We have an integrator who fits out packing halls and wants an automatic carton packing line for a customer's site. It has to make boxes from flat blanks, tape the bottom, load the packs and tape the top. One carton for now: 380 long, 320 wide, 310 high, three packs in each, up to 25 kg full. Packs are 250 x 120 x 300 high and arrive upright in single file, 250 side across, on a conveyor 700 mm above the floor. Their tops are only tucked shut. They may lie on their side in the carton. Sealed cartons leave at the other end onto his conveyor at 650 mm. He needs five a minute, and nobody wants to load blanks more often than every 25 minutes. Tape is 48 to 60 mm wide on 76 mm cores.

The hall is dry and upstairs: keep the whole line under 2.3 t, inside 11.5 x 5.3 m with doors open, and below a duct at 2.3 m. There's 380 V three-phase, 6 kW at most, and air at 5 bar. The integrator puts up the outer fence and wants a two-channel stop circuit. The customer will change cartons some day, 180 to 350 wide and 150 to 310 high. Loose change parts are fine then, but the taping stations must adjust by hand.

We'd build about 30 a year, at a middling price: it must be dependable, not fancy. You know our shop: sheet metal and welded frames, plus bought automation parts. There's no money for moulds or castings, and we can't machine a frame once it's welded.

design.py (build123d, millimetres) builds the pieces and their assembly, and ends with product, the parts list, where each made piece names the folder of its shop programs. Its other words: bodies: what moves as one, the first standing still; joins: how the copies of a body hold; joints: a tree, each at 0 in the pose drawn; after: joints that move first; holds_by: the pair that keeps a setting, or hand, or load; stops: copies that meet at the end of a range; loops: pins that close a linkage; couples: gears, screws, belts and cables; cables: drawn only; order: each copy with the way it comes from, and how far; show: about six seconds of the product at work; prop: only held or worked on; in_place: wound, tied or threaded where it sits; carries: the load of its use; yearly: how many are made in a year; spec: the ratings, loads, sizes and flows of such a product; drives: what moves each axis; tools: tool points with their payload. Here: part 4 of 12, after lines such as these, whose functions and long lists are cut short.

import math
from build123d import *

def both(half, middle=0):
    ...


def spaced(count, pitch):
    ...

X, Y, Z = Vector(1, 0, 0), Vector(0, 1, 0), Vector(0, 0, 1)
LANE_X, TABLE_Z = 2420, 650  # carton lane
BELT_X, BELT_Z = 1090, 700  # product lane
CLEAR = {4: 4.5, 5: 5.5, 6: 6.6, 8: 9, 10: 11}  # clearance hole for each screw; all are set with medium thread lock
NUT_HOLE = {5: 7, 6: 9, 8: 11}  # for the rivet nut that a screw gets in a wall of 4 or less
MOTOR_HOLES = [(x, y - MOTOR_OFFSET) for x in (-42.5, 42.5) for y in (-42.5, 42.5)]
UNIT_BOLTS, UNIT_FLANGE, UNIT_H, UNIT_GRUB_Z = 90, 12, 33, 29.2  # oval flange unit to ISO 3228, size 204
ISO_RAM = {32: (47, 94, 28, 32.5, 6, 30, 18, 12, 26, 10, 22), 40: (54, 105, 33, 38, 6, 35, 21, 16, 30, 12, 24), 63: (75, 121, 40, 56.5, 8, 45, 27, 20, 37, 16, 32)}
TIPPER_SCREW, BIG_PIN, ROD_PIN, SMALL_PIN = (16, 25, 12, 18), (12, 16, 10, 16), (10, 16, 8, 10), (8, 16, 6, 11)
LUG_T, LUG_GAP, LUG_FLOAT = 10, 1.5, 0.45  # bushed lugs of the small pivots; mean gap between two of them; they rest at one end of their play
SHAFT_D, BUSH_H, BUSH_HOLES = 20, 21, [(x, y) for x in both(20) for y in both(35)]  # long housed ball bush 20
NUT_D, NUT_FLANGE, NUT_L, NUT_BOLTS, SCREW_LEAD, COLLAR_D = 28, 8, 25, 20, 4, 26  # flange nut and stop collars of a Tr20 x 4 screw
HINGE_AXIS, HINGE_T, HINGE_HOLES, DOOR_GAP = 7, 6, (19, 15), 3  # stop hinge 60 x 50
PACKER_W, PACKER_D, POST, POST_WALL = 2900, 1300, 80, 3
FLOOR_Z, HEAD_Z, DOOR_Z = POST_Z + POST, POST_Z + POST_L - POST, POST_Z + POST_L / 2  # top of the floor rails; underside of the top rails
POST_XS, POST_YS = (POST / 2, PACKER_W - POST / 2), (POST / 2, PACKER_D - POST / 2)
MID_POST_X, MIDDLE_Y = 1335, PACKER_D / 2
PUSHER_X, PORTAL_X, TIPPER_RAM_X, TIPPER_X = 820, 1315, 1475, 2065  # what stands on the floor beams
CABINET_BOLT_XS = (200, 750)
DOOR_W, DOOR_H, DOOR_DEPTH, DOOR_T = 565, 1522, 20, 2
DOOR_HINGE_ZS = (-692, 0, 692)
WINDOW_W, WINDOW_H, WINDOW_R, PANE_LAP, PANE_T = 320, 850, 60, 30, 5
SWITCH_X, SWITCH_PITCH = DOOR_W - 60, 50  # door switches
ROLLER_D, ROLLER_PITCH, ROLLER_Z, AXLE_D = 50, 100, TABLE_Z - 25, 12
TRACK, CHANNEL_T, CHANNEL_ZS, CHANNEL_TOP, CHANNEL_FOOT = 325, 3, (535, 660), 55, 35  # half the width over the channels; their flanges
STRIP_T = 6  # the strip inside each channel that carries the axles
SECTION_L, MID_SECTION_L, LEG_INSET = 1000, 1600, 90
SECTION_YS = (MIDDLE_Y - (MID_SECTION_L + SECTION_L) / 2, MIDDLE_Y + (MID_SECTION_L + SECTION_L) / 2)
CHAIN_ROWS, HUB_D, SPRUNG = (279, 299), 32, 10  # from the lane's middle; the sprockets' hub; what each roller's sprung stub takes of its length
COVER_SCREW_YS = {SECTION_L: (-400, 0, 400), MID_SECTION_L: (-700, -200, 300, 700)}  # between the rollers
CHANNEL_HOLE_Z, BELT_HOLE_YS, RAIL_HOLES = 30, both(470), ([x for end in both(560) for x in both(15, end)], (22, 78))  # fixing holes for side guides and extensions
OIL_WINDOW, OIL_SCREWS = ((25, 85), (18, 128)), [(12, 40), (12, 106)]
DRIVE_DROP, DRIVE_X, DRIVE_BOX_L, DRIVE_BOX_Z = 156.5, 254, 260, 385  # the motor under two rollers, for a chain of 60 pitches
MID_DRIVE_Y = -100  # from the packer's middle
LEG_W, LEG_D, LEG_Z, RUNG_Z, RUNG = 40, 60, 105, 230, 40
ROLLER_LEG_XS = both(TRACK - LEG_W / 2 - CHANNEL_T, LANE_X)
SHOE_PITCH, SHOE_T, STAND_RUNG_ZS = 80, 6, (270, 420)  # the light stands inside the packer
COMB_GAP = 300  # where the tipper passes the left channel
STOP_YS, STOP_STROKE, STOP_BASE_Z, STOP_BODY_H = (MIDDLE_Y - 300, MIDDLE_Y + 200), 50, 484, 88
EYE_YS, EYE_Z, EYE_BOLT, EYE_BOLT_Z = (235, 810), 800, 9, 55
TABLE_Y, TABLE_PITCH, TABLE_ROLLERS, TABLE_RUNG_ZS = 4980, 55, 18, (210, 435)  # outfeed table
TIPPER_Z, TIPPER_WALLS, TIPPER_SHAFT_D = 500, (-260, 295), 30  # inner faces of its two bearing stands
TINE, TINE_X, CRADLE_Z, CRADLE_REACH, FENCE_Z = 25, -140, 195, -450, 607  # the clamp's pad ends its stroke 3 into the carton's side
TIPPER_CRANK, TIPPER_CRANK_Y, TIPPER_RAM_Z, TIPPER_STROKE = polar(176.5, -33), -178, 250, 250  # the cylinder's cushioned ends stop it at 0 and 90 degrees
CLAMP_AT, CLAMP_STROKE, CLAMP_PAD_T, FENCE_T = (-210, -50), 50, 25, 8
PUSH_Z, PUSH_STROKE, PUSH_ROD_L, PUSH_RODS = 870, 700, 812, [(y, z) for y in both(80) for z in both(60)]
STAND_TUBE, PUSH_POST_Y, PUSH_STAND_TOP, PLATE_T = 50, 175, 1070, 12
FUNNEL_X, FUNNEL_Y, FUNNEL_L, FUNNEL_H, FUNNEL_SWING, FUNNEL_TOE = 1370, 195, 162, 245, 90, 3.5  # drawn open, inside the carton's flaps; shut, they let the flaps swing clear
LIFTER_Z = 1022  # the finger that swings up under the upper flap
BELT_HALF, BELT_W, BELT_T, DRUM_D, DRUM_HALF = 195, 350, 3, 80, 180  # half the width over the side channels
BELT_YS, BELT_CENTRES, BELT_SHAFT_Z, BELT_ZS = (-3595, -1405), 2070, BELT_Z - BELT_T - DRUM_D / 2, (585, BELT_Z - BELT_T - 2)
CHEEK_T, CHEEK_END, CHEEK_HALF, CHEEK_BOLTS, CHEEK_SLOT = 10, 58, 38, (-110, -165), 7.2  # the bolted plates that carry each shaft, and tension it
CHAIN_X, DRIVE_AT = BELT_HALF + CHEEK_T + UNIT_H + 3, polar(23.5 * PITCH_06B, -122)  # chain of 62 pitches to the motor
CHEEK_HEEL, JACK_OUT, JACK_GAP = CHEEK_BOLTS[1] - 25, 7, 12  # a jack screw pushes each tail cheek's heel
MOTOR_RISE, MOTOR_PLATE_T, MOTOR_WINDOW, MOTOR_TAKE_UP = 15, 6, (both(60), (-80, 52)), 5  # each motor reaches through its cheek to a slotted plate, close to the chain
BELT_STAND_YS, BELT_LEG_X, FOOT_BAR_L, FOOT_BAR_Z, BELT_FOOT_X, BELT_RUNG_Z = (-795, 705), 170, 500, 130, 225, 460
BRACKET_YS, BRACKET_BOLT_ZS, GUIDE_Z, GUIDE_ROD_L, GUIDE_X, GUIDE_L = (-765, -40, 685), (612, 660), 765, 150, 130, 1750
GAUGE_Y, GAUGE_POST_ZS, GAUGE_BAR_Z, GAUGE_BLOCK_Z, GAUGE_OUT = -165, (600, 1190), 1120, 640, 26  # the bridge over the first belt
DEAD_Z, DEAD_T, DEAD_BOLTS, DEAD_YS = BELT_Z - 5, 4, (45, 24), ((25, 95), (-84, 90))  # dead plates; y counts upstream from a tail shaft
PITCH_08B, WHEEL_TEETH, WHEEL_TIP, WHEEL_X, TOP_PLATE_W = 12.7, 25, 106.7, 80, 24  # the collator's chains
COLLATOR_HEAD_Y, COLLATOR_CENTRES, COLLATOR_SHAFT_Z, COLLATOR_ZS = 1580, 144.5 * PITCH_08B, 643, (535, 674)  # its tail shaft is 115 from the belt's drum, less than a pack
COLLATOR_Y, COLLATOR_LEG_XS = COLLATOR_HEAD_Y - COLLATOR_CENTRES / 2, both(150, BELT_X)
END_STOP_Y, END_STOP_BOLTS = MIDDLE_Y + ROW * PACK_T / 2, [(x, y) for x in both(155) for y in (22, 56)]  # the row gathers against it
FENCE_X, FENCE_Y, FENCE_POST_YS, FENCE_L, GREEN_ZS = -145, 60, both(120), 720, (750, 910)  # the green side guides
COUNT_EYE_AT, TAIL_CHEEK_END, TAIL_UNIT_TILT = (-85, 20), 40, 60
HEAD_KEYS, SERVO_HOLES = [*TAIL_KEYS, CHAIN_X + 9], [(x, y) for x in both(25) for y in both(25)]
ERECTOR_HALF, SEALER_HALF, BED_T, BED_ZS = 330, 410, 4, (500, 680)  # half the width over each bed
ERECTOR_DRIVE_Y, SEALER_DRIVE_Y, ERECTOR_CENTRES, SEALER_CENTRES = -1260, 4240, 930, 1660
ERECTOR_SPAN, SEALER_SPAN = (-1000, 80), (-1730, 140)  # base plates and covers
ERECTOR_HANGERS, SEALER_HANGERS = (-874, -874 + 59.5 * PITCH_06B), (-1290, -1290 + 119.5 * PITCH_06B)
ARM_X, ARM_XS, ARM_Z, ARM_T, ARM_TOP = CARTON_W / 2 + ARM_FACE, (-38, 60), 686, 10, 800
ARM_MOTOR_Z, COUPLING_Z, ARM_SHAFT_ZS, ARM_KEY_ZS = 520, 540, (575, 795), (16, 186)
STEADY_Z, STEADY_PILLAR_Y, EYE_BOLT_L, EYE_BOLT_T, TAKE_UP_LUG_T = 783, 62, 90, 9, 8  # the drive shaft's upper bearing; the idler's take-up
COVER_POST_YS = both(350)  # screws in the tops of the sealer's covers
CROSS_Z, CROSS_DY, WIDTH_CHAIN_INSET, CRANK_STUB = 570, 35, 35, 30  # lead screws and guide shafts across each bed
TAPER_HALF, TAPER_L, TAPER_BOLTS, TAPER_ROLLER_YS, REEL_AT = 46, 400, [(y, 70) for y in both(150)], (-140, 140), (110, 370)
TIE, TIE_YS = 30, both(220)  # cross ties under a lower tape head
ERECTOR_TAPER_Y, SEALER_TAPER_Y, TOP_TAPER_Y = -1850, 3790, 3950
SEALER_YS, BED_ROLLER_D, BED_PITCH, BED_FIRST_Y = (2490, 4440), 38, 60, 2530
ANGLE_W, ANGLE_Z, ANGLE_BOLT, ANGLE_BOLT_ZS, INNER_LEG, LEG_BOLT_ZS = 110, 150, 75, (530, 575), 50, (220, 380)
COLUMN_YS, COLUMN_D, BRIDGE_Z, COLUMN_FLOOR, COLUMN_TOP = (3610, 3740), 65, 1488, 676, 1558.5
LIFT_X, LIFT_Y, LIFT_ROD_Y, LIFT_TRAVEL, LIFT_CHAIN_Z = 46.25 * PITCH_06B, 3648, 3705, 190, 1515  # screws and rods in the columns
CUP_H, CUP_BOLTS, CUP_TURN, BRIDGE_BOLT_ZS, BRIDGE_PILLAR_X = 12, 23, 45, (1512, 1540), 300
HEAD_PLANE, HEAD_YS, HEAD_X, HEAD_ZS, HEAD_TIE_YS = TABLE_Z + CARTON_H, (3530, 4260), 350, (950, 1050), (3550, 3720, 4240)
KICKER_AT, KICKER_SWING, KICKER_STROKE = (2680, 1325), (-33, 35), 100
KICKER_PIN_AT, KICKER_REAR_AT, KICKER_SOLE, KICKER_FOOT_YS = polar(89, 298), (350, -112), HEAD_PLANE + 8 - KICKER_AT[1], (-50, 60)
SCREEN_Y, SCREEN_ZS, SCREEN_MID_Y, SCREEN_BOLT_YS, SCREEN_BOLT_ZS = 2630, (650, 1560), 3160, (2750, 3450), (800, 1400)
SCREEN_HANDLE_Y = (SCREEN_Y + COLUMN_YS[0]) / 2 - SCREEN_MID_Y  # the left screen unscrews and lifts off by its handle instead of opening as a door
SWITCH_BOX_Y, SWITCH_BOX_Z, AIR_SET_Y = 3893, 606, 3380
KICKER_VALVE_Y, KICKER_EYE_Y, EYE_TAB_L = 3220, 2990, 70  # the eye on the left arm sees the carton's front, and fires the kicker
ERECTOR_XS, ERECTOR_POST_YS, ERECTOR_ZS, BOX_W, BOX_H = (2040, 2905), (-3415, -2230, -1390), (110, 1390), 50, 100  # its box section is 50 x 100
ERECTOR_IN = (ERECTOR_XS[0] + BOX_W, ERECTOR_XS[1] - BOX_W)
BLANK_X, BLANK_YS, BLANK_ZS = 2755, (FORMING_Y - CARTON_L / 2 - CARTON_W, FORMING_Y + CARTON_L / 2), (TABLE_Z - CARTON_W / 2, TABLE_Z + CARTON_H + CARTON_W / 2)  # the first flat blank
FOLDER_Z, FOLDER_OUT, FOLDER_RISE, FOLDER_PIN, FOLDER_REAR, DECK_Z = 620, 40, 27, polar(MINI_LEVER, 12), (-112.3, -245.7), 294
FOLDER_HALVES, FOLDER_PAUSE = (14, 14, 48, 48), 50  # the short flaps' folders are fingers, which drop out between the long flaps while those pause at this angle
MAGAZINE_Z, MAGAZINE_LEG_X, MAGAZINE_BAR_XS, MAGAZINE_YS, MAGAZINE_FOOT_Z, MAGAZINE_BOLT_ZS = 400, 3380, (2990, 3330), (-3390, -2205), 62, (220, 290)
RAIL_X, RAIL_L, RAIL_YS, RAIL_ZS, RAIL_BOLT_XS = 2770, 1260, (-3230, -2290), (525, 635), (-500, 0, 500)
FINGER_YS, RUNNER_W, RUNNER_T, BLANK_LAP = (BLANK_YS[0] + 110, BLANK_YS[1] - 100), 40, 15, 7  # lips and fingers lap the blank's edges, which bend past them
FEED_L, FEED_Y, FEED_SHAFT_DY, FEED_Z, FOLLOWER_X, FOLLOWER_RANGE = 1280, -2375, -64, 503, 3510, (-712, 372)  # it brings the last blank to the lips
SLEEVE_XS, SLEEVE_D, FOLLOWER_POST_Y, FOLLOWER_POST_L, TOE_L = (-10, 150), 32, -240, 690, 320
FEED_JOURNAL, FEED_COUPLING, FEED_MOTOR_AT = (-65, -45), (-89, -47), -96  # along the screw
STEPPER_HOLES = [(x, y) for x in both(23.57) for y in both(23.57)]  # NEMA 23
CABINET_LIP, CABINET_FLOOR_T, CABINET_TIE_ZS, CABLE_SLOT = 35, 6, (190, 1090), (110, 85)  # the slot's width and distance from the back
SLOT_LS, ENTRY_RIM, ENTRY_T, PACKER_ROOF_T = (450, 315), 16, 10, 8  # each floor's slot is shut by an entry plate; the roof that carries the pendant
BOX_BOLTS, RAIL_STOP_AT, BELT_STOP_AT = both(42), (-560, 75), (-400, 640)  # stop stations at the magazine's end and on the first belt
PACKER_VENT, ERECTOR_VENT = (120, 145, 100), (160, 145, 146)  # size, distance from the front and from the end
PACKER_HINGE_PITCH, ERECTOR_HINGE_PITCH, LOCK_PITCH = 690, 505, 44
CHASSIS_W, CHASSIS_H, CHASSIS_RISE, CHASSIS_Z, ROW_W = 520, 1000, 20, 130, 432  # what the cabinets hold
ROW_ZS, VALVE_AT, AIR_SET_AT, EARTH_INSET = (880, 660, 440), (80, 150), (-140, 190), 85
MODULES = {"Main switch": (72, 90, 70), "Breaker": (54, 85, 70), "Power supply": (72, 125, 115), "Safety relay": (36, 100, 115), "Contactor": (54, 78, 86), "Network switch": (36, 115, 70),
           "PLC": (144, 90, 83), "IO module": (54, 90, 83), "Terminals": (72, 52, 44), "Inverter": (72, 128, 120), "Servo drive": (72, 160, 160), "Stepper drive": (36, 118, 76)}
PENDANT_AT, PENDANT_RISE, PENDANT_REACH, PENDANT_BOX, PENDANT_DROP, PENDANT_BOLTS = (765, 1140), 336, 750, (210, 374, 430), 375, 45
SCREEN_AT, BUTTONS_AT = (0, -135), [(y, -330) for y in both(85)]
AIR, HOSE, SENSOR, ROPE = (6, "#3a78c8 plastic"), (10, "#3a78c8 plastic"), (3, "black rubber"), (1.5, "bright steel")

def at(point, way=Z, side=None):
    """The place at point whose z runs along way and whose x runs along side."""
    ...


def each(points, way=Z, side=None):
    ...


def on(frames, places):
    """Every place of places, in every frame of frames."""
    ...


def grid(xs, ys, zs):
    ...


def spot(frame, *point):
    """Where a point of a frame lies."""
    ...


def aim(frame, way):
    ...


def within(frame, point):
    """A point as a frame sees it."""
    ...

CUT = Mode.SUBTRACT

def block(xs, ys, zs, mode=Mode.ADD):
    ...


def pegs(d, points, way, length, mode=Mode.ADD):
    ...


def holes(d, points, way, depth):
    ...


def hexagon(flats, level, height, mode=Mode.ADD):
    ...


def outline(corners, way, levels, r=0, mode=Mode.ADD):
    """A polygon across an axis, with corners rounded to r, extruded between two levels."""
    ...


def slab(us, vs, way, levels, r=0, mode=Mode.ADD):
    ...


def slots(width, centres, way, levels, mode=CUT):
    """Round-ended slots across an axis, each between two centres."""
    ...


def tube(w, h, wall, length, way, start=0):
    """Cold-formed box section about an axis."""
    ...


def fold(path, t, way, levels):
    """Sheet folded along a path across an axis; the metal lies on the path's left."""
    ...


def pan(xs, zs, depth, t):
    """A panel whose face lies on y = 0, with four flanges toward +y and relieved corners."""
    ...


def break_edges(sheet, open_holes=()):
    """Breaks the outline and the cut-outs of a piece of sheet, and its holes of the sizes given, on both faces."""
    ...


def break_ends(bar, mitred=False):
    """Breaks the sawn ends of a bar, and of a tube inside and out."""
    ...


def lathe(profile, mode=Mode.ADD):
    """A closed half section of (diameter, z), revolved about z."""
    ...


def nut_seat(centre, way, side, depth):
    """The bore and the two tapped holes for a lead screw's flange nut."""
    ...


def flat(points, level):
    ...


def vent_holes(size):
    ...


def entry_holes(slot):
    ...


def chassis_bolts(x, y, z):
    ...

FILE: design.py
def make_folder_lever():
    with BuildPart() as lever:
        outline([(-12, -6), (-6, -12), (10, -12), (62, 1), (110, FOLDER_RISE - 6), (110, FOLDER_RISE), (20, FOLDER_RISE), (-12, 10)], Y, both(LUG_T / 2))
        holes(10, [(0, -LUG_T / 2, 0)], Y, LUG_T)
        holes(ROD_PIN[2], [(FOLDER_PIN[0], -LUG_T / 2, FOLDER_PIN[1])], Y, LUG_T)
    return lever.part


def make_folder_plate():
    with BuildPart() as plate:
        outline([(20, -135), (150, -36), (150, 36), (20, 135)], Z, (FOLDER_RISE, FOLDER_RISE + 4), 8)
    return plate.part


def make_folder_finger():
    with BuildPart() as finger:
        slab((20, 150), both(FOLDER_HALVES[0] + LUG_GAP + LUG_T), Z, (FOLDER_RISE, FOLDER_RISE + 4), 3)
    return finger.part


# ======== Erector: magazine
def make_magazine_leg():
    with BuildPart() as leg:
        tube(BOX_W, BOX_W, 4, MAGAZINE_Z - BOX_W / 2 - 180, Z, 180)
        holes(CLEAR[8], grid(BOX_W / 2, 0, MAGAZINE_BOLT_ZS), -X, 4)
    return leg.part


def make_magazine_inner_leg():
    with BuildPart() as leg:
        tube(RUNG, RUNG, 3, 300, Z, MAGAZINE_FOOT_Z)
        holes(NUT_HOLE[8], grid(RUNG / 2, 0, MAGAZINE_BOLT_ZS), -X, 3)
        break_ends(leg)
    return leg.part


def make_rail_bearer():
    with BuildPart() as bearer:
        tube(BOX_W, BOX_W, 3, FEED_L, X)
        holes(NUT_HOLE[6], grid([RAIL_L / 2 + x for x in RAIL_BOLT_XS], 0, BOX_W / 2), -Z, 3)
        break_ends(bearer)
    return bearer.part


def make_blank_runner():  # the blanks stand on two of them
    with BuildPart() as runner:
        block((BLANK_X, RAIL_X + RAIL_L), both(RUNNER_W / 2), (-RUNNER_T, 0))
        break_ends(runner)
    return runner.part


def make_blank_lip():
    with BuildPart() as lip:
        slab(both(RUNNER_W / 2), (-RUNNER_T, BLANK_LAP), X, (BLANK_X - 4, BLANK_X), 3)
    return lip.part


def make_blank_finger():  # hangs from the top beam
    beam_x, beam_z = ERECTOR_IN[1] - BLANK_X, ERECTOR_ZS[1] - 2 - BOX_H - BLANK_ZS[1]
    with BuildPart() as finger:
        outline([(-10, -BLANK_LAP), (0, -BLANK_LAP), (0, 6), (20, 6), (beam_x + 45, beam_z - 10), (beam_x + 45, beam_z), (beam_x + 5, beam_z), (-10, 20)], Y, both(3))
    return finger.part


def make_blank_guide():  # lines up the blanks' near edges
    side = BLANK_YS[0] - RAIL_YS[0] - BOX_W
    with BuildPart() as guide:
        block((0, RAIL_L), both(side / 2), both(side / 2))
        break_ends(guide)
    return guide.part


def make_magazine_rail(slotted):
    with BuildPart() as rail:
        fold([(0, RAIL_ZS[1] - RAIL_ZS[0]), (0, 0), (BOX_W + 2, 0)], 3, X, both(RAIL_L / 2))
        holes(CLEAR[6], grid(RAIL_BOLT_XS, BOX_W / 2, 0), Z, 3)
        if slotted:
            slots(CLEAR[8], [((x - 25, 65), (x + 25, 65)) for x in spaced(12, 85)], Y, (0, 3))
            holes(CLEAR[8], grid(RAIL_HOLES[0], 0, RAIL_HOLES[1]), Y, 3)
            holes(NUT_HOLE[5], grid([RAIL_STOP_AT[0] + x for x in BOX_BOLTS], 0, RAIL_STOP_AT[1]), Y, 3)
        break_edges(rail)
    return rail.part


def make_feed_end():
    with BuildPart() as plate:
        side = RAIL_YS[1] - FEED_Y
        slab((FEED_SHAFT_DY - 16, side), both(35), X, (0, 10), 4)
        slots(26, [((0, 0), (0, 40))], X, (0, 10))  # the screw drops in
        holes(10, grid(0, both(UNIT_BOLTS / 2), 0), X, 10)
        holes(CLEAR[8], [(0, FEED_SHAFT_DY, 0)], X, 10)
    return plate.part


def make_feed_motor():
    with BuildPart() as motor:
        slab(both(28.5), both(28.5), Z, (-80, 0), 5)
        pegs(38.1, [(0, 0, 0)], Z, 1.6)
        pegs(46, [(0, 0, -80)], -Z, 18)  # encoder
        holes(8.05, [(0, 0, 2)], -Z, 72)
        holes(34.2, [(0, 0, -15)], -Z, 45)
        holes(5, flat(STEPPER_HOLES, 0), -Z, 10)
    return motor.part


def make_feed_motor_shaft():
    with BuildPart() as shaft:
        pegs(8, [(0, 0, 21)], -Z, 90.9)
        pegs(34, [(0, 0, -15.05)], -Z, 44.9)  # rotor
        block(both(4), (3.5, 4), (6, 21), CUT)  # flat for the set screw
    return shaft.part


def make_feed_motor_bracket():
    with BuildPart() as bracket:
        fold([(-35, FEED_MOTOR_AT), (72, FEED_MOTOR_AT), (72, -10)], 4, Y, both(32))
        holes(38.5, [(0, 0, FEED_MOTOR_AT)], Z, 4)
        holes(CLEAR[5], flat(STEPPER_HOLES, FEED_MOTOR_AT), Z, 4)
    return bracket.part


def make_feed_coupling():
    (low, high), step = FEED_COUPLING, sum(FEED_COUPLING) / 2
    with BuildPart() as coupling:
        lathe([(8.02, low), (32, low), (32, step - 6), (30, step - 6), (30, step + 6), (32, step + 6), (32, high), (12.02, high), (12.02, step), (8.02, step)])
        holes(6, grid(0, 0, (low + 7, high - 7)), Y, 16)
    return coupling.part


def make_feed_screw():
    tip, shoulder = FEED_JOURNAL
    with BuildPart() as screw:
        pegs(SHAFT_D, [(0, 0, shoulder)], Z, FEED_L + 10 + UNIT_H + CRANK_STUB - shoulder)
        pegs(12, [(0, 0, tip)], Z, shoulder - tip)
        block(both(6), (5.5, 6), (tip, shoulder - 2), CUT)  # flat for the set screw
    return screw.part


def make_stop_collar():
    with BuildPart() as collar:
        lathe([(SHAFT_D + 0.02, -7), (32, -7), (32, 7), (SHAFT_D + 0.02, 7)])
        holes(6, [(0, 0, 0)], Y, 16)
    return collar.part


def make_follower_shoe():
    with BuildPart() as shoe:
        post = FOLLOWER_POST_Y - TIE / 2
        outline([(post, -8), (-155, -8), (-135, -26), (26, -26), (26, 27), (-40, 50), (post, 50)], X, both(PLATE_T / 2), 4)  # it passes over a runner
        nut_seat((-PLATE_T / 2, 0, 0), X, Z, PLATE_T)
        holes(SLEEVE_D + 0.4, [(-PLATE_T / 2, FEED_SHAFT_DY, 0)], X, PLATE_T)
    return shoe.part


def make_follower_sleeve():  # seats for two bushes
    half = (SLEEVE_XS[1] - SLEEVE_XS[0]) / 2
    end = [(SLEEVE_D, half - 0.5), (SLEEVE_D - 1, half), (26, half), (25, half - 0.5), (25, half - 30), (22, half - 30)]
    with BuildPart() as sleeve:
        lathe([*end, *[(d, -z) for d, z in end[::-1]]])
    return sleeve.part


def make_follower_bar(length):
    with BuildPart() as post:
        tube(TIE, TIE, 3, length, Z)
        break_ends(post)
    return post.part


def make_follower_brace():
    with BuildPart() as brace:
        outline([(-10, 170), (330, 170), (330, 190), (15, 515), (-10, 515)], X, both(3), 4)
        outline([(15, 200), (275, 200), (15, 470)], X, both(3), 6, CUT)
        break_edges(brace)
    return brace.part


# ======== Cabinets
def make_cabinet_side(size, vent, hinge_pitch, end, fittings=(), seam=None):
    half = (size[2] - CABINET_FLOOR_T - 2) / 2
    with BuildPart() as side:
        fold([(0, size[1] - 2), (0, 0), (CABINET_LIP, 0), (CABINET_LIP, DOOR_DEPTH)], 2, Z, both(half))
        if hinge_pitch:
            holes(NUT_HOLE[5], grid(CABINET_LIP - HINGE_INSET, 0, [z + dz for z in spaced(3, hinge_pitch) for dz in both(HINGE_HOLES[1])]), Y, 2)
        for d, point in fittings:
            holes(d, [point], X, 2)
        holes(vent[0] - 22, [(0, vent[1], end * (half - vent[2]))], X, 2)
        holes(NUT_HOLE[5], [(0, vent[1] + y, end * (half - vent[2]) + z) for y, z in vent_holes(vent[0])], X, 2)
        if seam:  # its level, and the side of it that this sheet fills
            split(bisect_by=Plane.XY.offset(seam[0]), keep=Keep.TOP if seam[1] > 0 else Keep.BOTTOM)
        break_edges(side)
    return side.part


def make_cabinet_back(size, tie_zs):
    w, d, h = size
    with BuildPart() as back:
        slab((0, w), (CABINET_FLOOR_T, h - 2), Y, (d - 2, d))
        holes(CLEAR[5], chassis_bolts(w / 2, d, CHASSIS_Z), -Y, 2)
        if tie_zs:
            holes(CLEAR[8], grid((BOX_W / 2, w - BOX_W / 2), d, tie_zs), -Y, 2)
        break_edges(back)
    return back.part


def make_cabinet_floor(size, slot, bolt, bolts, gland=None):
    w, d, _ = size
    with BuildPart() as floor:
        slab((0, w), (0, d), Z, (0, CABINET_FLOOR_T), 2)
        slab(both(slot / 2, w / 2), both(CABLE_SLOT[0] / 2, d - CABLE_SLOT[1]), Z, (0, CABINET_FLOOR_T), 10, CUT)
        holes(bolt, flat(bolts, 0), Z, CABINET_FLOOR_T)
        holes(5, [(w / 2 + x, d - CABLE_SLOT[1] + y, 0) for x, y in entry_holes(slot)], Z, CABINET_FLOOR_T)
        if gland:
            holes(20, [(*gland, 0)], Z, CABINET_FLOOR_T)  # M20 x 1.5
        break_edges(floor)
    return floor.part


def make_cabinet_roof(size, pendant, t):
    w, d, h = size
    with BuildPart() as roof:
        slab((0, w), (0, d), Z, (h - 2, h - 2 + t), 2)
        if pendant:
            holes(40, [(*pendant, h - 2)], Z, t)
            holes(CLEAR[8], grid([POST + w - x for x in CABINET_BOLT_XS], POST / 2, h - 2), Z, t)  # ties to the top rail
            holes(CLEAR[8], grid(both(PENDANT_BOLTS, pendant[0]), both(PENDANT_BOLTS, pendant[1]), h - 2), Z, t)
        break_edges(roof)
    return roof.part


def make_cable_gland():
    with BuildPart() as gland:
        hexagon(24, 0, 5)
        lathe([(0, -6), (20, -6), (20, 9), (24, 9), (24, 22), (17, 28), (0, 28)])
        holes(12.2, [(0, 0, -6)], Z, 34)
    return gland.part


def make_grommet():
    with BuildPart() as grommet:
        lathe([(32, -3 - PACKER_ROOF_T), (41, -3 - PACKER_ROOF_T), (45, -PACKER_ROOF_T), (40, -PACKER_ROOF_T), (40, 0), (45, 0), (45, 2), (32, 2)])
    return grommet.part


def make_earth_stud():
    with BuildPart() as stud:
        lathe([(0, 0), (20, 0), (20, 3), (12, 3), (12, 6), (6, 6), (6, 16), (0, 16)])
        hexagon(10, 6, 5)
    return stud.part


def make_cabinet_rail(size):
    with BuildPart() as rail:
        tube(DOOR_DEPTH, TIE, 2, size[0] - 2 * CABINET_LIP, X, CABINET_LIP)
        break_ends(rail)
    return rail.part


def make_cabinet_door(size, hinge_pitch, locks, switch=None):  # z points down, from its middle
    width, half, middle = size[0] - 2 * (CABINET_LIP + DOOR_GAP), (size[2] - CABINET_FLOOR_T - 2) / 2 - TIE - DOOR_GAP, (size[2] + CABINET_FLOOR_T - 2) / 2
    with BuildPart() as door:
        pan((0, width), both(half), DOOR_DEPTH, DOOR_T)
        holes(NUT_HOLE[5], grid(HINGE_INSET, 0, [z + dz for z in spaced(3, hinge_pitch) for dz in both(HINGE_HOLES[1])]), Y, DOOR_T)
        if switch:
            holes(22.5, [switch], Y, DOOR_T)
        for x, z in locks:
            holes(22.5, [(width - x, 0, middle - z)], Y, DOOR_T)
            holes(CLEAR[5], grid(width - x, 0, both(LOCK_PITCH / 2, middle - z)), Y, DOOR_T)
        break_edges(door)
    return door.part


def make_door_frame():  # stiffens the erector cabinet's door
    with BuildPart() as frame:
        slab((107, 701), both(475), Y, (-2, 0), 2)
        slab((137, 671), both(440), Y, (-2, 0), 2, CUT)
        break_edges(frame)
    return frame.part


def make_cabinet_lock():
    with BuildPart() as lock:
        slab(both(14), both(30), Z, (0, 16), 4)
        pegs(22, [(0, 0, 0)], -Z, 6)
        holes(14.05, [(0, 0, -6)], Z, 22)
        holes(18.1, [(0, 0, 4)], Z, 4)
        holes(5, grid(0, both(LOCK_PITCH / 2), 0), Z, 13)
    return lock.part


def make_cabinet_lock_tongue():
    with BuildPart() as tongue:
        lathe([(0, -5), (14, -5), (14, 4.05), (18, 4.05), (18, 7.95), (14, 7.95), (14, 20), (0, 20)])
        slots(18, [((0, 0), (0, 61))], Z, (DOOR_DEPTH - DOOR_T + 0.05, DOOR_DEPTH + 2), Mode.ADD)
        block(both(4), both(1.5), (-5, 0), CUT)
    return tongue.part


def make_vent(size, driven):
    with BuildPart() as vent:
        slab(both(size / 2), both(size / 2), Z, (0, 5), 4)
        if size == PACKER_VENT[0]:
            for d in range(30, 100, 18):
                lathe([(d, 0), (d + 11, 0), (d + 11, 5), (d, 5)], CUT)
        else:
            slots(7, [((-52, y), (52, y)) for y in spaced(10, 12)], Z, (0, 5))
        block(both(2), both(size / 2 - 5), (0, 5))
        if driven:
            lathe([(size - 27, 0), (size - 23, 0), (size - 23, -30), (size - 27, -30)])
            pegs(28, [(0, 0, 1)], -Z, 29)
            with PolarLocations(size / 4 - 3, 7), Locations(Pos(0, 0, -16) * Rot(35, 0, 0)):
                Box(size / 2 - 26, 22, 1.5)
        holes(CLEAR[5], flat(vent_holes(size), 0), Z, 5)
    return vent.part


def make_chassis():
    half = CHASSIS_W / 2
    with BuildPart() as plate:
        fold([(-half - 24, CHASSIS_RISE - 2), (-half - 2, CHASSIS_RISE - 2), (-half - 2, 0), (half + 2, 0), (half + 2, CHASSIS_RISE - 2), (half + 24, CHASSIS_RISE - 2)], 2, Z, (0, CHASSIS_H))
        holes(CLEAR[5], chassis_bolts(0, CHASSIS_RISE, 0), -Y, 2)
        holes(NUT_HOLE[5], grid(both(ROW_W / 2 + 6), 0, ROW_ZS) + grid(both(80, VALVE_AT[0]), 0, (VALVE_AT[1], ROW_ZS[2])), Y, 2)
        holes(CLEAR[6], grid(both(25, AIR_SET_AT[0]), 0, AIR_SET_AT[1]), Y, 2)
        break_edges(plate)
    return plate.part


def make_din_rail():
    with BuildPart() as rail:
        outline([(-13.5, 0), (13.5, 0), (13.5, 6.5), (17.5, 6.5), (17.5, 7.5), (12.5, 7.5), (12.5, 1), (-12.5, 1), (-12.5, 7.5), (-17.5, 7.5), (-17.5, 6.5), (-13.5, 6.5)], X, both(235))
        holes(CLEAR[5], grid(both(ROW_W / 2 + 6), 0, 0), Z, 1)
    return rail.part


def make_end_bracket():
    with BuildPart() as bracket:
        block(both(6), both(12.4), (1, 8))
        block(both(6), both(22), (7.5, 14))
        holes(CLEAR[5], [(0, 0, 1)], Z, 13)
    return bracket.part


def make_module(w, h, d):  # its foot fits a 35 rail to EN 60715
    with BuildPart() as module:
        outline([(-h / 2, 3), (h / 2, 3), (h / 2, d - 22), (h / 2 - 14, d - 22), (h / 2 - 14, d), (14 - h / 2, d), (14 - h / 2, d - 22), (-h / 2, d - 22)], X, both(w / 2))
        block(both(w / 2), both(14), (3, 7), CUT)
        block(both(w / 2), both(17.55), (6.45, 7.55), CUT)
        holes(4.5, grid(spaced(w // 12, 10), both(h / 2 - 7), d - 22), -Z, 5)  # terminal screws
    return module.part


def make_main_switch(root, handle):  # its shaft reaches to a handle outside the cabinet
    way = handle - Vector(root)
    with BuildPart() as switch:
        add(make_module(*MODULES["Main switch"]))
        pegs(6, [root], way.normalized(), way.length - 12)
    return switch.part


def make_switch_handle():
    with BuildPart() as handle:
        slab(both(32), both(32), Z, (0, 6), 5)
        lathe([(0, -10), (12, -10), (12, -24), (22, -24), (22, 0), (52, 0), (52, 16), (0, 16)])
        slab(both(6), both(30), Z, (16, 34), 4)
        holes(8, [(-6, 18, 25)], X, 12)  # for a padlock
    return handle.part


def make_ring_nut():
    with BuildPart() as nut:
        hexagon(27, 0, 6)
        holes(22, [(0, 0, 0)], Z, 6)
    return nut.part


def make_stop_box():
    with BuildPart() as box:
        slab(both(50), both(12), Z, (0, 4), 4)
        slab(both(34), both(34), Z, (0, 52), 5)
        slab(both(31), both(31), Z, (4, 49), 3, CUT)
        lathe([(0, 52), (30, 52), (30, 62), (22, 62), (22, 70), (40, 72), (40, 79), (28, 84), (0, 85)])
        holes(CLEAR[5], grid(BOX_BOLTS, 0, 0), Z, 4)
    return box.part


def make_air_cock():
    with BuildPart() as valve:
        slab(both(50), both(12), Z, (0, 4), 4)
        slab(both(30), both(20), Z, (0, 40), 4)
        pegs(34, [(0, 0, 40)], Z, 8)
        slab(both(20), both(5), Z, (48, 64), 3)
        holes(7, [(11, -5, 56)], Y, 10)  # for a padlock
        holes(CLEAR[5], grid(BOX_BOLTS, 0, 0), Z, 4)
    return valve.part


def make_entry_plate(slot, place):  # its membrane is pierced for each lead, and grips it
    with BuildPart() as plate:
        slab(both(slot / 2 + 6), both(CABLE_SLOT[0] / 2 + ENTRY_RIM), Z, (0, ENTRY_T), 6)
        holes(CLEAR[5], flat(entry_holes(slot), 0), Z, ENTRY_T)
        for cable in CABLES:
            points = [within(place, point) for _, point, _ in cable["through"]]
            for a, b in zip(points, points[1:]):
                if a.Z * b.Z < 0 and abs(a.X) < slot / 2 and abs(a.Y) < CABLE_SLOT[0] / 2:
                    holes(cable["d"] + 0.5, [(a.X, a.Y, 0)], Z, ENTRY_T)
    return plate.part

def make_valve_island():
    with BuildPart() as island:
        slab(both(88), both(30), Z, (0, 8), 3)
        block(both(72), both(45), (0, 30))
        for x in spaced(8, 18):
            block(both(7.5, x), (-40, 55), (30, 62))
        holes(AIR[0], grid(spaced(8, 18), -45, (9, 21)), Y, 10)
        holes(CLEAR[5], grid(both(80), 0, 0), Z, 8)
    return island.part


def make_vacuum_ejector():
    with BuildPart() as ejector:
        slab(both(88), both(20), Z, (0, 8), 3)
        slab(both(68), both(24), Z, (0, 50), 4)
        pegs(30, [(-35, 24, 28)], Y, 60)  # silencer
        holes(CLEAR[5], grid(both(80), 0, 0), Z, 8)
    return ejector.part


# ======== Pendant
def make_pendant_arm():
    low, corner = PENDANT_RISE - PENDANT_DROP, 45
    with BuildPart() as arm:
        with BuildLine(Plane.YZ) as elbows:
            FilletPolyline((0, PENDANT_RISE - 150), (0, PENDANT_RISE), (PENDANT_REACH, PENDANT_RISE), (PENDANT_REACH, PENDANT_RISE - 150), radius=corner)
        with BuildSketch(Plane.XY.offset(PENDANT_RISE - 150)):
            Circle(38)
        sweep(path=elbows.wire())
        block(both(40), (150, PENDANT_REACH - 150), both(40, PENDANT_RISE), CUT)
        slab(both(30), both(30, PENDANT_RISE), Y, (150, PENDANT_REACH - 150), 8)
        for y, foot in ((0, 30), (PENDANT_REACH, low)):
            slab(both(30), both(30, y), Z, (foot, PENDANT_RISE - 150), 8)
            slab(both(37.5), both(37.5, y), Z, (foot, foot + 90), 6)
        slab(both(57), both(57, PENDANT_REACH), Z, (low, low + 10), 8)
        lathe([(0, 6), (66, 6), (66, 12), (60, 12), (60, 30), (0, 30)])  # swivel
        with BuildLine(Plane.YZ) as way:
            FilletPolyline((0, 2), (0, PENDANT_RISE), (PENDANT_REACH, PENDANT_RISE), (PENDANT_REACH, low), radius=corner)
        with BuildSketch(Plane.XY.offset(2)):
            Circle(24)
        sweep(path=way.wire(), mode=CUT)
    return arm.part


def make_pendant_base():  # its swivel has a friction brake
    with BuildPart() as base:
        slab(both(57), both(57), Z, (2, 12), 8)
        pegs(76, [(0, 0, 12)], Z, 17.95)
        lathe([(0, 2), (48, 2), (48, 5.95), (66.1, 5.95), (66.1, 12.05), (60.1, 12.05), (60.1, 30), (0, 30)], CUT)
        holes(CLEAR[8], grid(both(PENDANT_BOLTS), both(PENDANT_BOLTS), 2), Z, 10)
    return base.part


def make_pendant_housing():
    x, y, high = PENDANT_BOX[0] / 2, PENDANT_BOX[1] / 2, PENDANT_BOX[2]
    with BuildPart() as box:
        slab(both(x), both(y), Z, (-high, 0), 4)
        block(both(x - 4), both(y - 4), (4 - high, -4), CUT)
        for side in (-1, 1):  # grab bars
            pegs(20, grid(0, side * y, (-45, 45 - high)), Y * side, 80)
            pegs(22, [(0, side * (y + 75), 33 - high)], Z, high - 66)
        holes(40, [(0, 0, 0)], -Z, 4)
        slab(both(100, SCREEN_AT[0]), both(70, SCREEN_AT[1]), X, (-x, 4 - x), 3, CUT)
        pegs(12, grid(-x, both(115, SCREEN_AT[0]), both(85, SCREEN_AT[1])), X, 10)  # bosses
        holes(5, grid(-x, both(115, SCREEN_AT[0]), both(85, SCREEN_AT[1])), X, 10)
        holes(22, [(-x, *button) for button in BUTTONS_AT], X, 4)
    return box.part


def make_touch_panel():
    with BuildPart() as panel:
        slab(both(125), both(95), Z, (0, 8), 6)
        slab(both(99), both(69), Z, (-35, 0), 3)
        slab(both(85), both(55), Z, (6, 8), 2, CUT)
        holes(CLEAR[5], grid(both(115), both(85), 0), Z, 8)
    return panel.part


def make_stop_button():
    with BuildPart() as button:
        lathe([(0, -45), (20, -45), (20, -12), (22, -12), (22, 0), (30, 0), (30, 10), (22, 10), (22, 18), (40, 20), (40, 27), (28, 32), (0, 33)])
    return button.part


# ======== Where things stand
SIDES = [Rot(0, 0, 0), Rot(0, 0, 180)]  # the right side of a lane, and the left
UNIT_SCREWS = each(grid(both(UNIT_BOLTS / 2), 0, UNIT_FLANGE))
UNIT_GRUB = at((0, SHAFT_D / 2 + 8, UNIT_GRUB_Z), Y)
NUT_SCREWS = each(grid(0, both(NUT_BOLTS), -NUT_FLANGE), -Z)
grub = lambda bore, level=12.5: at((0, bore / 2 + 8, level), Y)  # an M6 x 8 set screw whose tip bears on the shaft

# Each door's frame: origin mid-way up its hinged edge, x toward its free edge, y into the guard
DOORS = [at((x, y, DOOR_Z), free.cross(inward), free) for x, y, free, inward in (
    (PACKER_W, POST + DOOR_GAP, Y, -X), (PACKER_W, PACKER_D - POST - DOOR_GAP, -Y, -X), (0, POST + DOOR_GAP, Y, X), (0, PACKER_D - POST - DOOR_GAP, -Y, X),
    (MID_POST_X + POST / 2 + DOOR_GAP, 0, X, Y), (MID_POST_X + POST / 2 + DOOR_GAP, PACKER_D, X, -Y))]
DOOR_HINGES = on(DOORS, each(grid(-DOOR_GAP / 2, 0, DOOR_HINGE_ZS)))
DOOR_SWITCHES = [at(spot(door, SWITCH_X, POST / 2, 0) + Z * (HEAD_Z - DOOR_Z), Z, aim(door, Y).cross(Z)) for door in DOORS]
FLAP_SCREWS = each(grid(HINGE_HOLES[0], -HINGE_T, both(HINGE_HOLES[1])), -Y)
LEAF_SCREWS = each(grid(-HINGE_HOLES[0], -HINGE_T, both(HINGE_HOLES[1])), -Y)
HINGE_INSET = HINGE_HOLES[0] - DOOR_GAP / 2  # from a post's or a door's edge to the hinge screws

SECTIONS = each(grid(LANE_X, SECTION_YS, 0))
MID_SECTION, TABLE = Pos(LANE_X, MIDDLE_Y, 0), Pos(LANE_X, TABLE_Y, 0)
# The three driven sections: frame, where its rollers lie, and where its motor hangs
ROLLER_RUNS = [(SECTIONS[0], spaced(10, ROLLER_PITCH), 0), (SECTIONS[1], spaced(10, ROLLER_PITCH), 0), (MID_SECTION, spaced(16, ROLLER_PITCH), MID_DRIVE_Y)]
ROLLERS = [frame * at((0, y, ROLLER_Z), X) for frame, ys, _ in ROLLER_RUNS for y in ys]
ROLLER_LOOPS = [frame * at((CHAIN_ROWS[k % 2], y, ROLLER_Z), X) for frame, ys, drive in ROLLER_RUNS for k, y in enumerate(ys[:-1]) if y + ROLLER_PITCH / 2 != drive]
ROLLER_DRIVES = [frame * Pos(0, drive, 0) for frame, _, drive in ROLLER_RUNS]
ROLLER_MOTORS = on(ROLLER_DRIVES, at((DRIVE_X, 0, ROLLER_Z - DRIVE_DROP), X))
COVER_SCREWS = [frame * at((TRACK - CHANNEL_TOP - 4, y, ROLLER_Z), -X) for frame, ys, _ in ROLLER_RUNS for y in COVER_SCREW_YS[len(ys) * ROLLER_PITCH]]
HALF_CHANNEL_HOLES = sorted({MIDDLE_Y + side * (MID_SECTION_L + COMB_GAP) / 4 - y for post, stop, side in zip(POST_YS, STOP_YS, (-1, 1)) for y in (*both(SHOE_PITCH / 2, post), stop)})  # to fit either end
OILING_COVERS = on(ROLLER_DRIVES, Pos(TRACK, 0, DRIVE_BOX_Z))
OILING_SCREWS = on(OILING_COVERS, each([(2, y, z) for y, z in OIL_SCREWS], X))
TABLE_ROLLER_PLACES = on(TABLE, each(grid(0, spaced(TABLE_ROLLERS, TABLE_PITCH), ROLLER_Z), X))
STANDS = on([*SECTIONS, TABLE], each(grid(0, both(SECTION_L / 2 - LEG_INSET), 0)))
LEGS = on(on(STANDS, SIDES), Pos(TRACK - LEG_W / 2 - CHANNEL_T, 0, 0))
INNER_LEGS = grid(ROLLER_LEG_XS, POST_YS, 0)
SECTION_LINKS = on(on(each(grid(LANE_X, both(MID_SECTION_L / 2, MIDDLE_Y), 0)), SIDES), Pos(TRACK, 0, CHANNEL_ZS[0]))
STOPS = each(grid(LANE_X, STOP_YS, STOP_BASE_Z))
EYES, EYE_SEAT = each(grid(LANE_X + TRACK, EYE_YS, 0)), at((0, 0, EYE_Z - 4), X)
EYE_SCREWS = each(grid(3, both(EYE_BOLT), CHANNEL_ZS[0] + EYE_BOLT_Z), X)

TIPPER = Pos(TIPPER_X, MIDDLE_Y, TIPPER_Z)
TIPPER_UNITS = [TIPPER * at((0, y, 0), way) for y, way in zip(TIPPER_WALLS, (Y, -Y))]
TIPPER_EYE_Y = MIDDLE_Y + TIPPER_CRANK_Y + PLATE_T + TIPPER_SCREW[1] / 2
TIPPER_REAR, TIPPER_PIN = (TIPPER_RAM_X, TIPPER_EYE_Y, TIPPER_RAM_Z), (TIPPER_X + TIPPER_CRANK[0], TIPPER_EYE_Y, TIPPER_Z + TIPPER_CRANK[1])
TIPPER_PIVOTS = each([Vector(pivot) - Y * TIPPER_SCREW[1] / 2 for pivot in (TIPPER_REAR, TIPPER_PIN)], Y)
CLAMP = TIPPER * at((*CLAMP_AT, FENCE_Z + FENCE_T), -Z, Y)
PUSHER = Pos(PUSHER_X + STAND_TUBE / 2, MIDDLE_Y, PUSH_Z)  # on the back of the guide plate
PUSH_HEAD = PUSHER * Pos(ISO_RAM[40][8], 0, 0)
PUSH_BUSHES = on(PUSHER, each([(0, y, z) for y, z in PUSH_RODS], -X))
FUNNELS = [*each(grid(FUNNEL_X, both(FUNNEL_Y, MIDDLE_Y), BELT_Z)), at((FUNNEL_X, MIDDLE_Y - FUNNEL_Y, LIFTER_Z), Y, Z)]  # the two side plates and the flap lifter
FUNNEL_SHAFTS = [funnel * Rot(0, 0, toe) for funnel, toe in zip(FUNNELS, (FUNNEL_TOE, -FUNNEL_TOE, 0))]

BELTS, COLLATOR = each(grid(BELT_X, BELT_YS, 0)), Pos(BELT_X, COLLATOR_Y, 0)
# Head and tail shafts of the two belts and the collator
HEADS = [*on(BELTS, Pos(0, BELT_CENTRES / 2, BELT_SHAFT_Z)), COLLATOR * Pos(0, COLLATOR_CENTRES / 2, COLLATOR_SHAFT_Z)]
TAILS = [*on(BELTS, Pos(0, -BELT_CENTRES / 2, BELT_SHAFT_Z) * SIDES[1]), COLLATOR * Pos(0, -COLLATOR_CENTRES / 2, COLLATOR_SHAFT_Z) * SIDES[1]]
CHEEK_UNITS = [at((side * (BELT_HALF + CHEEK_T), 0, 0), X * side) for side in (-1, 1)]
CHEEK_SCREWS = [at((side * (BELT_HALF + CHEEK_T), y, 0), X * side) for side in (-1, 1) for y in CHEEK_BOLTS]
TAIL_UNITS = on(TAILS[:2], CHEEK_UNITS) + on(TAILS[2] * Rot(-TAIL_UNIT_TILT, 0, 0), CHEEK_UNITS)
GUIDE_RAILS = [belt * at((side * (GUIDE_X + 8), BRACKET_YS[1], GUIDE_Z), Z * side * end, X * side) for belt, end in zip(BELTS, (1, -1)) for side in (1, -1)]
JACKS = on(TAILS, [at((side * (BELT_HALF + JACK_OUT), CHEEK_HEEL, 0), -Y, X * side) for side in (-1, 1)])  # at each screw's tip
MOTOR_X = BELT_HALF + CHEEK_T + MOTOR_RISE
HEAD_MOTORS = on(HEADS, at((MOTOR_X, *DRIVE_AT), X))
MOTOR_BOLTS = on(HEAD_MOTORS[:2], each(flat(MOTOR_HOLES, MOTOR_PLATE_T))) + on(HEAD_MOTORS[2], each(flat(SERVO_HOLES, MOTOR_PLATE_T)))
HEAD_SPROCKETS = on(HEADS, at((CHAIN_X, 0, 0), X))
MOTOR_SPROCKETS = on(HEAD_MOTORS, Pos(0, 0, CHAIN_X - MOTOR_X))
COLLATOR_WHEELS = each(grid(both(WHEEL_X), 0, 0), X)
BELT_STANDS = on(BELTS, each(grid(0, BELT_STAND_YS, 0)))
BRACKETS = [belt * Pos(0, y, 0) * side for belt in BELTS for side in SIDES for y in BRACKET_YS]
GAUGE = BELTS[0] * Pos(0, GAUGE_Y, 0)
GAUGE_BLOCKS = [*on(on(GAUGE, SIDES), Pos(BELT_HALF, 0, GAUGE_BLOCK_Z)), *on(GAUGE, each(grid(both(BELT_HALF + GAUGE_OUT), -GAUGE_OUT, GAUGE_BAR_Z), Z, Y))]
COLLATOR_LEGS = [(x, y, 0) for y in POST_YS for x in COLLATOR_LEG_XS]
FENCES = on(on(Pos(BELT_X, FENCE_Y, 0), SIDES), Pos(FENCE_X, 0, 0))
FENCE_POSTS = on(FENCES, each(grid(0, FENCE_POST_YS, COLLATOR_ZS[1] + 2)))
DEAD_PLATES, END_STOP = [tail * Pos(0, 0, DEAD_Z - tail.position.Z) for tail in TAILS[1:]], Pos(BELT_X, END_STOP_Y, COLLATOR_ZS[1] + 2)
COUNT_EYE = Pos(spot(TAILS[2], -BELT_HALF - CHEEK_T, *COUNT_EYE_AT) - Z * (CHANNEL_ZS[0] + EYE_BOLT_Z))

ERECTOR_BED, SEALER_BED = Pos(LANE_X, ERECTOR_DRIVE_Y, 0), Pos(LANE_X, SEALER_DRIVE_Y, 0)
# The four arms, right before left and erector before sealer: place, side, pulley centres, span, hangers
ARMS = [(bed * Pos(side * ARM_X, 0, 0), side, *sizes) for bed, *sizes in ((ERECTOR_BED, ERECTOR_CENTRES, ERECTOR_SPAN, ERECTOR_HANGERS), (SEALER_BED, SEALER_CENTRES, SEALER_SPAN, SEALER_HANGERS)) for side in (1, -1)]
ARM_DRIVES = [arm * at((0, 0, 0), Z, X * side) for arm, side, *_ in ARMS]
ARM_IDLERS = [arm * Pos(0, -centres, 0) for arm, _, centres, *_ in ARMS]
ARM_PLATES = [arm * at((0, 0, ARM_Z + ARM_T / 2), Z * side, X * side) for arm, side, *_ in ARMS]
ARM_MIDDLES = [arm * at((0, sum(span) / 2, 0), Z, X * side) for arm, side, _, span, _ in ARMS]
ARM_MOTORS = on(ARM_DRIVES, at((0, 0, ARM_MOTOR_Z), Z, Y))
ARM_UNITS = on(ARM_DRIVES, at((0, 0, ARM_Z), -Z, Y))
ARM_PILLARS, COVER_POSTS = on(ARM_DRIVES, each(grid(0, both(STEADY_PILLAR_Y), 0))), on(ARM_MIDDLES[2:], each(grid(0, COVER_POST_YS, 0)))
ARM_ENDS = [arm * Pos(0, span[0], ARM_Z) for arm, _, _, span, _ in ARMS]
ARM_HANGERS = [arm * Pos(0, y, CROSS_Z) for arm, *_, hangers in ARMS for y in hangers]
WIDTH_NUTS = [arm * at((-side * PLATE_T / 2, y + CROSS_DY, CROSS_Z), X * side) for arm, side, *_, hangers in ARMS for y in hangers]
# Each bed's two lead screws, with z toward the crank, and half that bed's width
WIDTH_SCREWS = [(bed * at((0, y + CROSS_DY, CROSS_Z), way, Y), half) for bed, hangers, way, half in ((ERECTOR_BED, ERECTOR_HANGERS, X, ERECTOR_HALF), (SEALER_BED, SEALER_HANGERS, -X, SEALER_HALF)) for y in hangers]
WIDTH_SPROCKETS = [screw * Pos(0, 0, half - WIDTH_CHAIN_INSET) for screw, half in WIDTH_SCREWS]
WIDTH_UNITS = [screw * at((0, 0, side * half), Z * side, Y) for screw, half in WIDTH_SCREWS for side in (1, -1)]
WIDTH_CRANKS = [screw * Pos(0, 0, half + UNIT_H + 2) for screw, half in WIDTH_SCREWS[1:3]]
CROSS_ENDS = [screw * at((-2 * CROSS_DY, 0, side * half), Z * side) for screw, half in WIDTH_SCREWS for side in (1, -1)]
LOWER_TAPERS = each(grid(LANE_X, (ERECTOR_TAPER_Y, SEALER_TAPER_Y), TABLE_Z), -Z, -X)
TAPER_SCREWS = [at((side * (TAPER_HALF + STRIP_T), y, z), X * side) for side in (-1, 1) for y, z in TAPER_BOLTS]
TIE_SCREWS = [at((LANE_X + x, y + dy, BED_ZS[0]), -Z) for y, half in ((ERECTOR_TAPER_Y, ERECTOR_HALF), (SEALER_TAPER_Y, SEALER_HALF)) for x in both(half - 22) for dy in TIE_YS]

SEALER = Pos(LANE_X, 0, 0)
SEALER_CORNERS = [at((LANE_X + a * (SEALER_HALF + 3), SEALER_YS[b > 0], 0), Z, X * a if a == b else Y * b) for b in (-1, 1) for a in (-1, 1)]  # x and y point outward
SEALER_FEET = on(SEALER_CORNERS, Pos(-3 - INNER_LEG / 2, -3 - INNER_LEG / 2, 0))
COLUMNS = on(on(SEALER * Pos(0, sum(COLUMN_YS) / 2, 0), SIDES), Pos(SEALER_HALF, 0, 0))
LIFT_AXES = on(SEALER, each(grid((LIFT_X, -LIFT_X), LIFT_Y, 0)))
LIFT_CUPS = [axis * Rot(0, 0, side * CUP_TURN) * seat for seat in (Pos(0, 0, COLUMN_FLOOR), at((0, 0, BRIDGE_Z), -Z)) for axis, side in zip(LIFT_AXES, (1, -1))]
LIFT_NUTS = on(LIFT_AXES, Pos(0, 0, HEAD_ZS[0]))
LIFT_LUGS = [SEALER * at((side * LIFT_X, 0, z), Z * side, X * side) for side in (1, -1) for z in (HEAD_ZS[0] + PLATE_T / 2, HEAD_ZS[1] - PLATE_T / 2)]
TOP_TAPER = SEALER * Pos(0, TOP_TAPER_Y, HEAD_PLANE)
KICKER = SEALER * Pos(0, *KICKER_AT)
KICKER_ARM = KICKER * Rot(-KICKER_SWING[1], 0, 0)
KICKER_REAR, KICKER_PIN = spot(KICKER, 0, *KICKER_REAR_AT), spot(KICKER_ARM, 0, *KICKER_PIN_AT)
SCREENS = on(SEALER, each(grid((SEALER_HALF + RUNG / 2, -SEALER_HALF - RUNG / 2), 0, 0)))
SCREEN_PANES = on(on(SEALER * Pos(0, (SCREEN_Y + COLUMN_YS[0]) / 2, sum(SCREEN_ZS) / 2), SIDES), Pos(SEALER_HALF + RUNG, 0, 0))
SCREEN_HANDLE = SCREEN_PANES[1] * at((PANE_T, SCREEN_HANDLE_Y, 0), Z, Y)
SWITCH_BOX, AIR_SET, KICKER_VALVE = (SEALER * at((-SEALER_HALF, y, z), -X) for y, z in ((SWITCH_BOX_Y, SWITCH_BOX_Z), (AIR_SET_Y, CROSS_Z), (KICKER_VALVE_Y, CROSS_Z)))
KICKER_EYE = SEALER * at((-ARM_X, KICKER_EYE_Y, ARM_TOP + EYE_TAB_L), -X)

ERECTOR_POST_XS = (ERECTOR_XS[0] + BOX_W / 2, ERECTOR_XS[1] - BOX_W / 2)
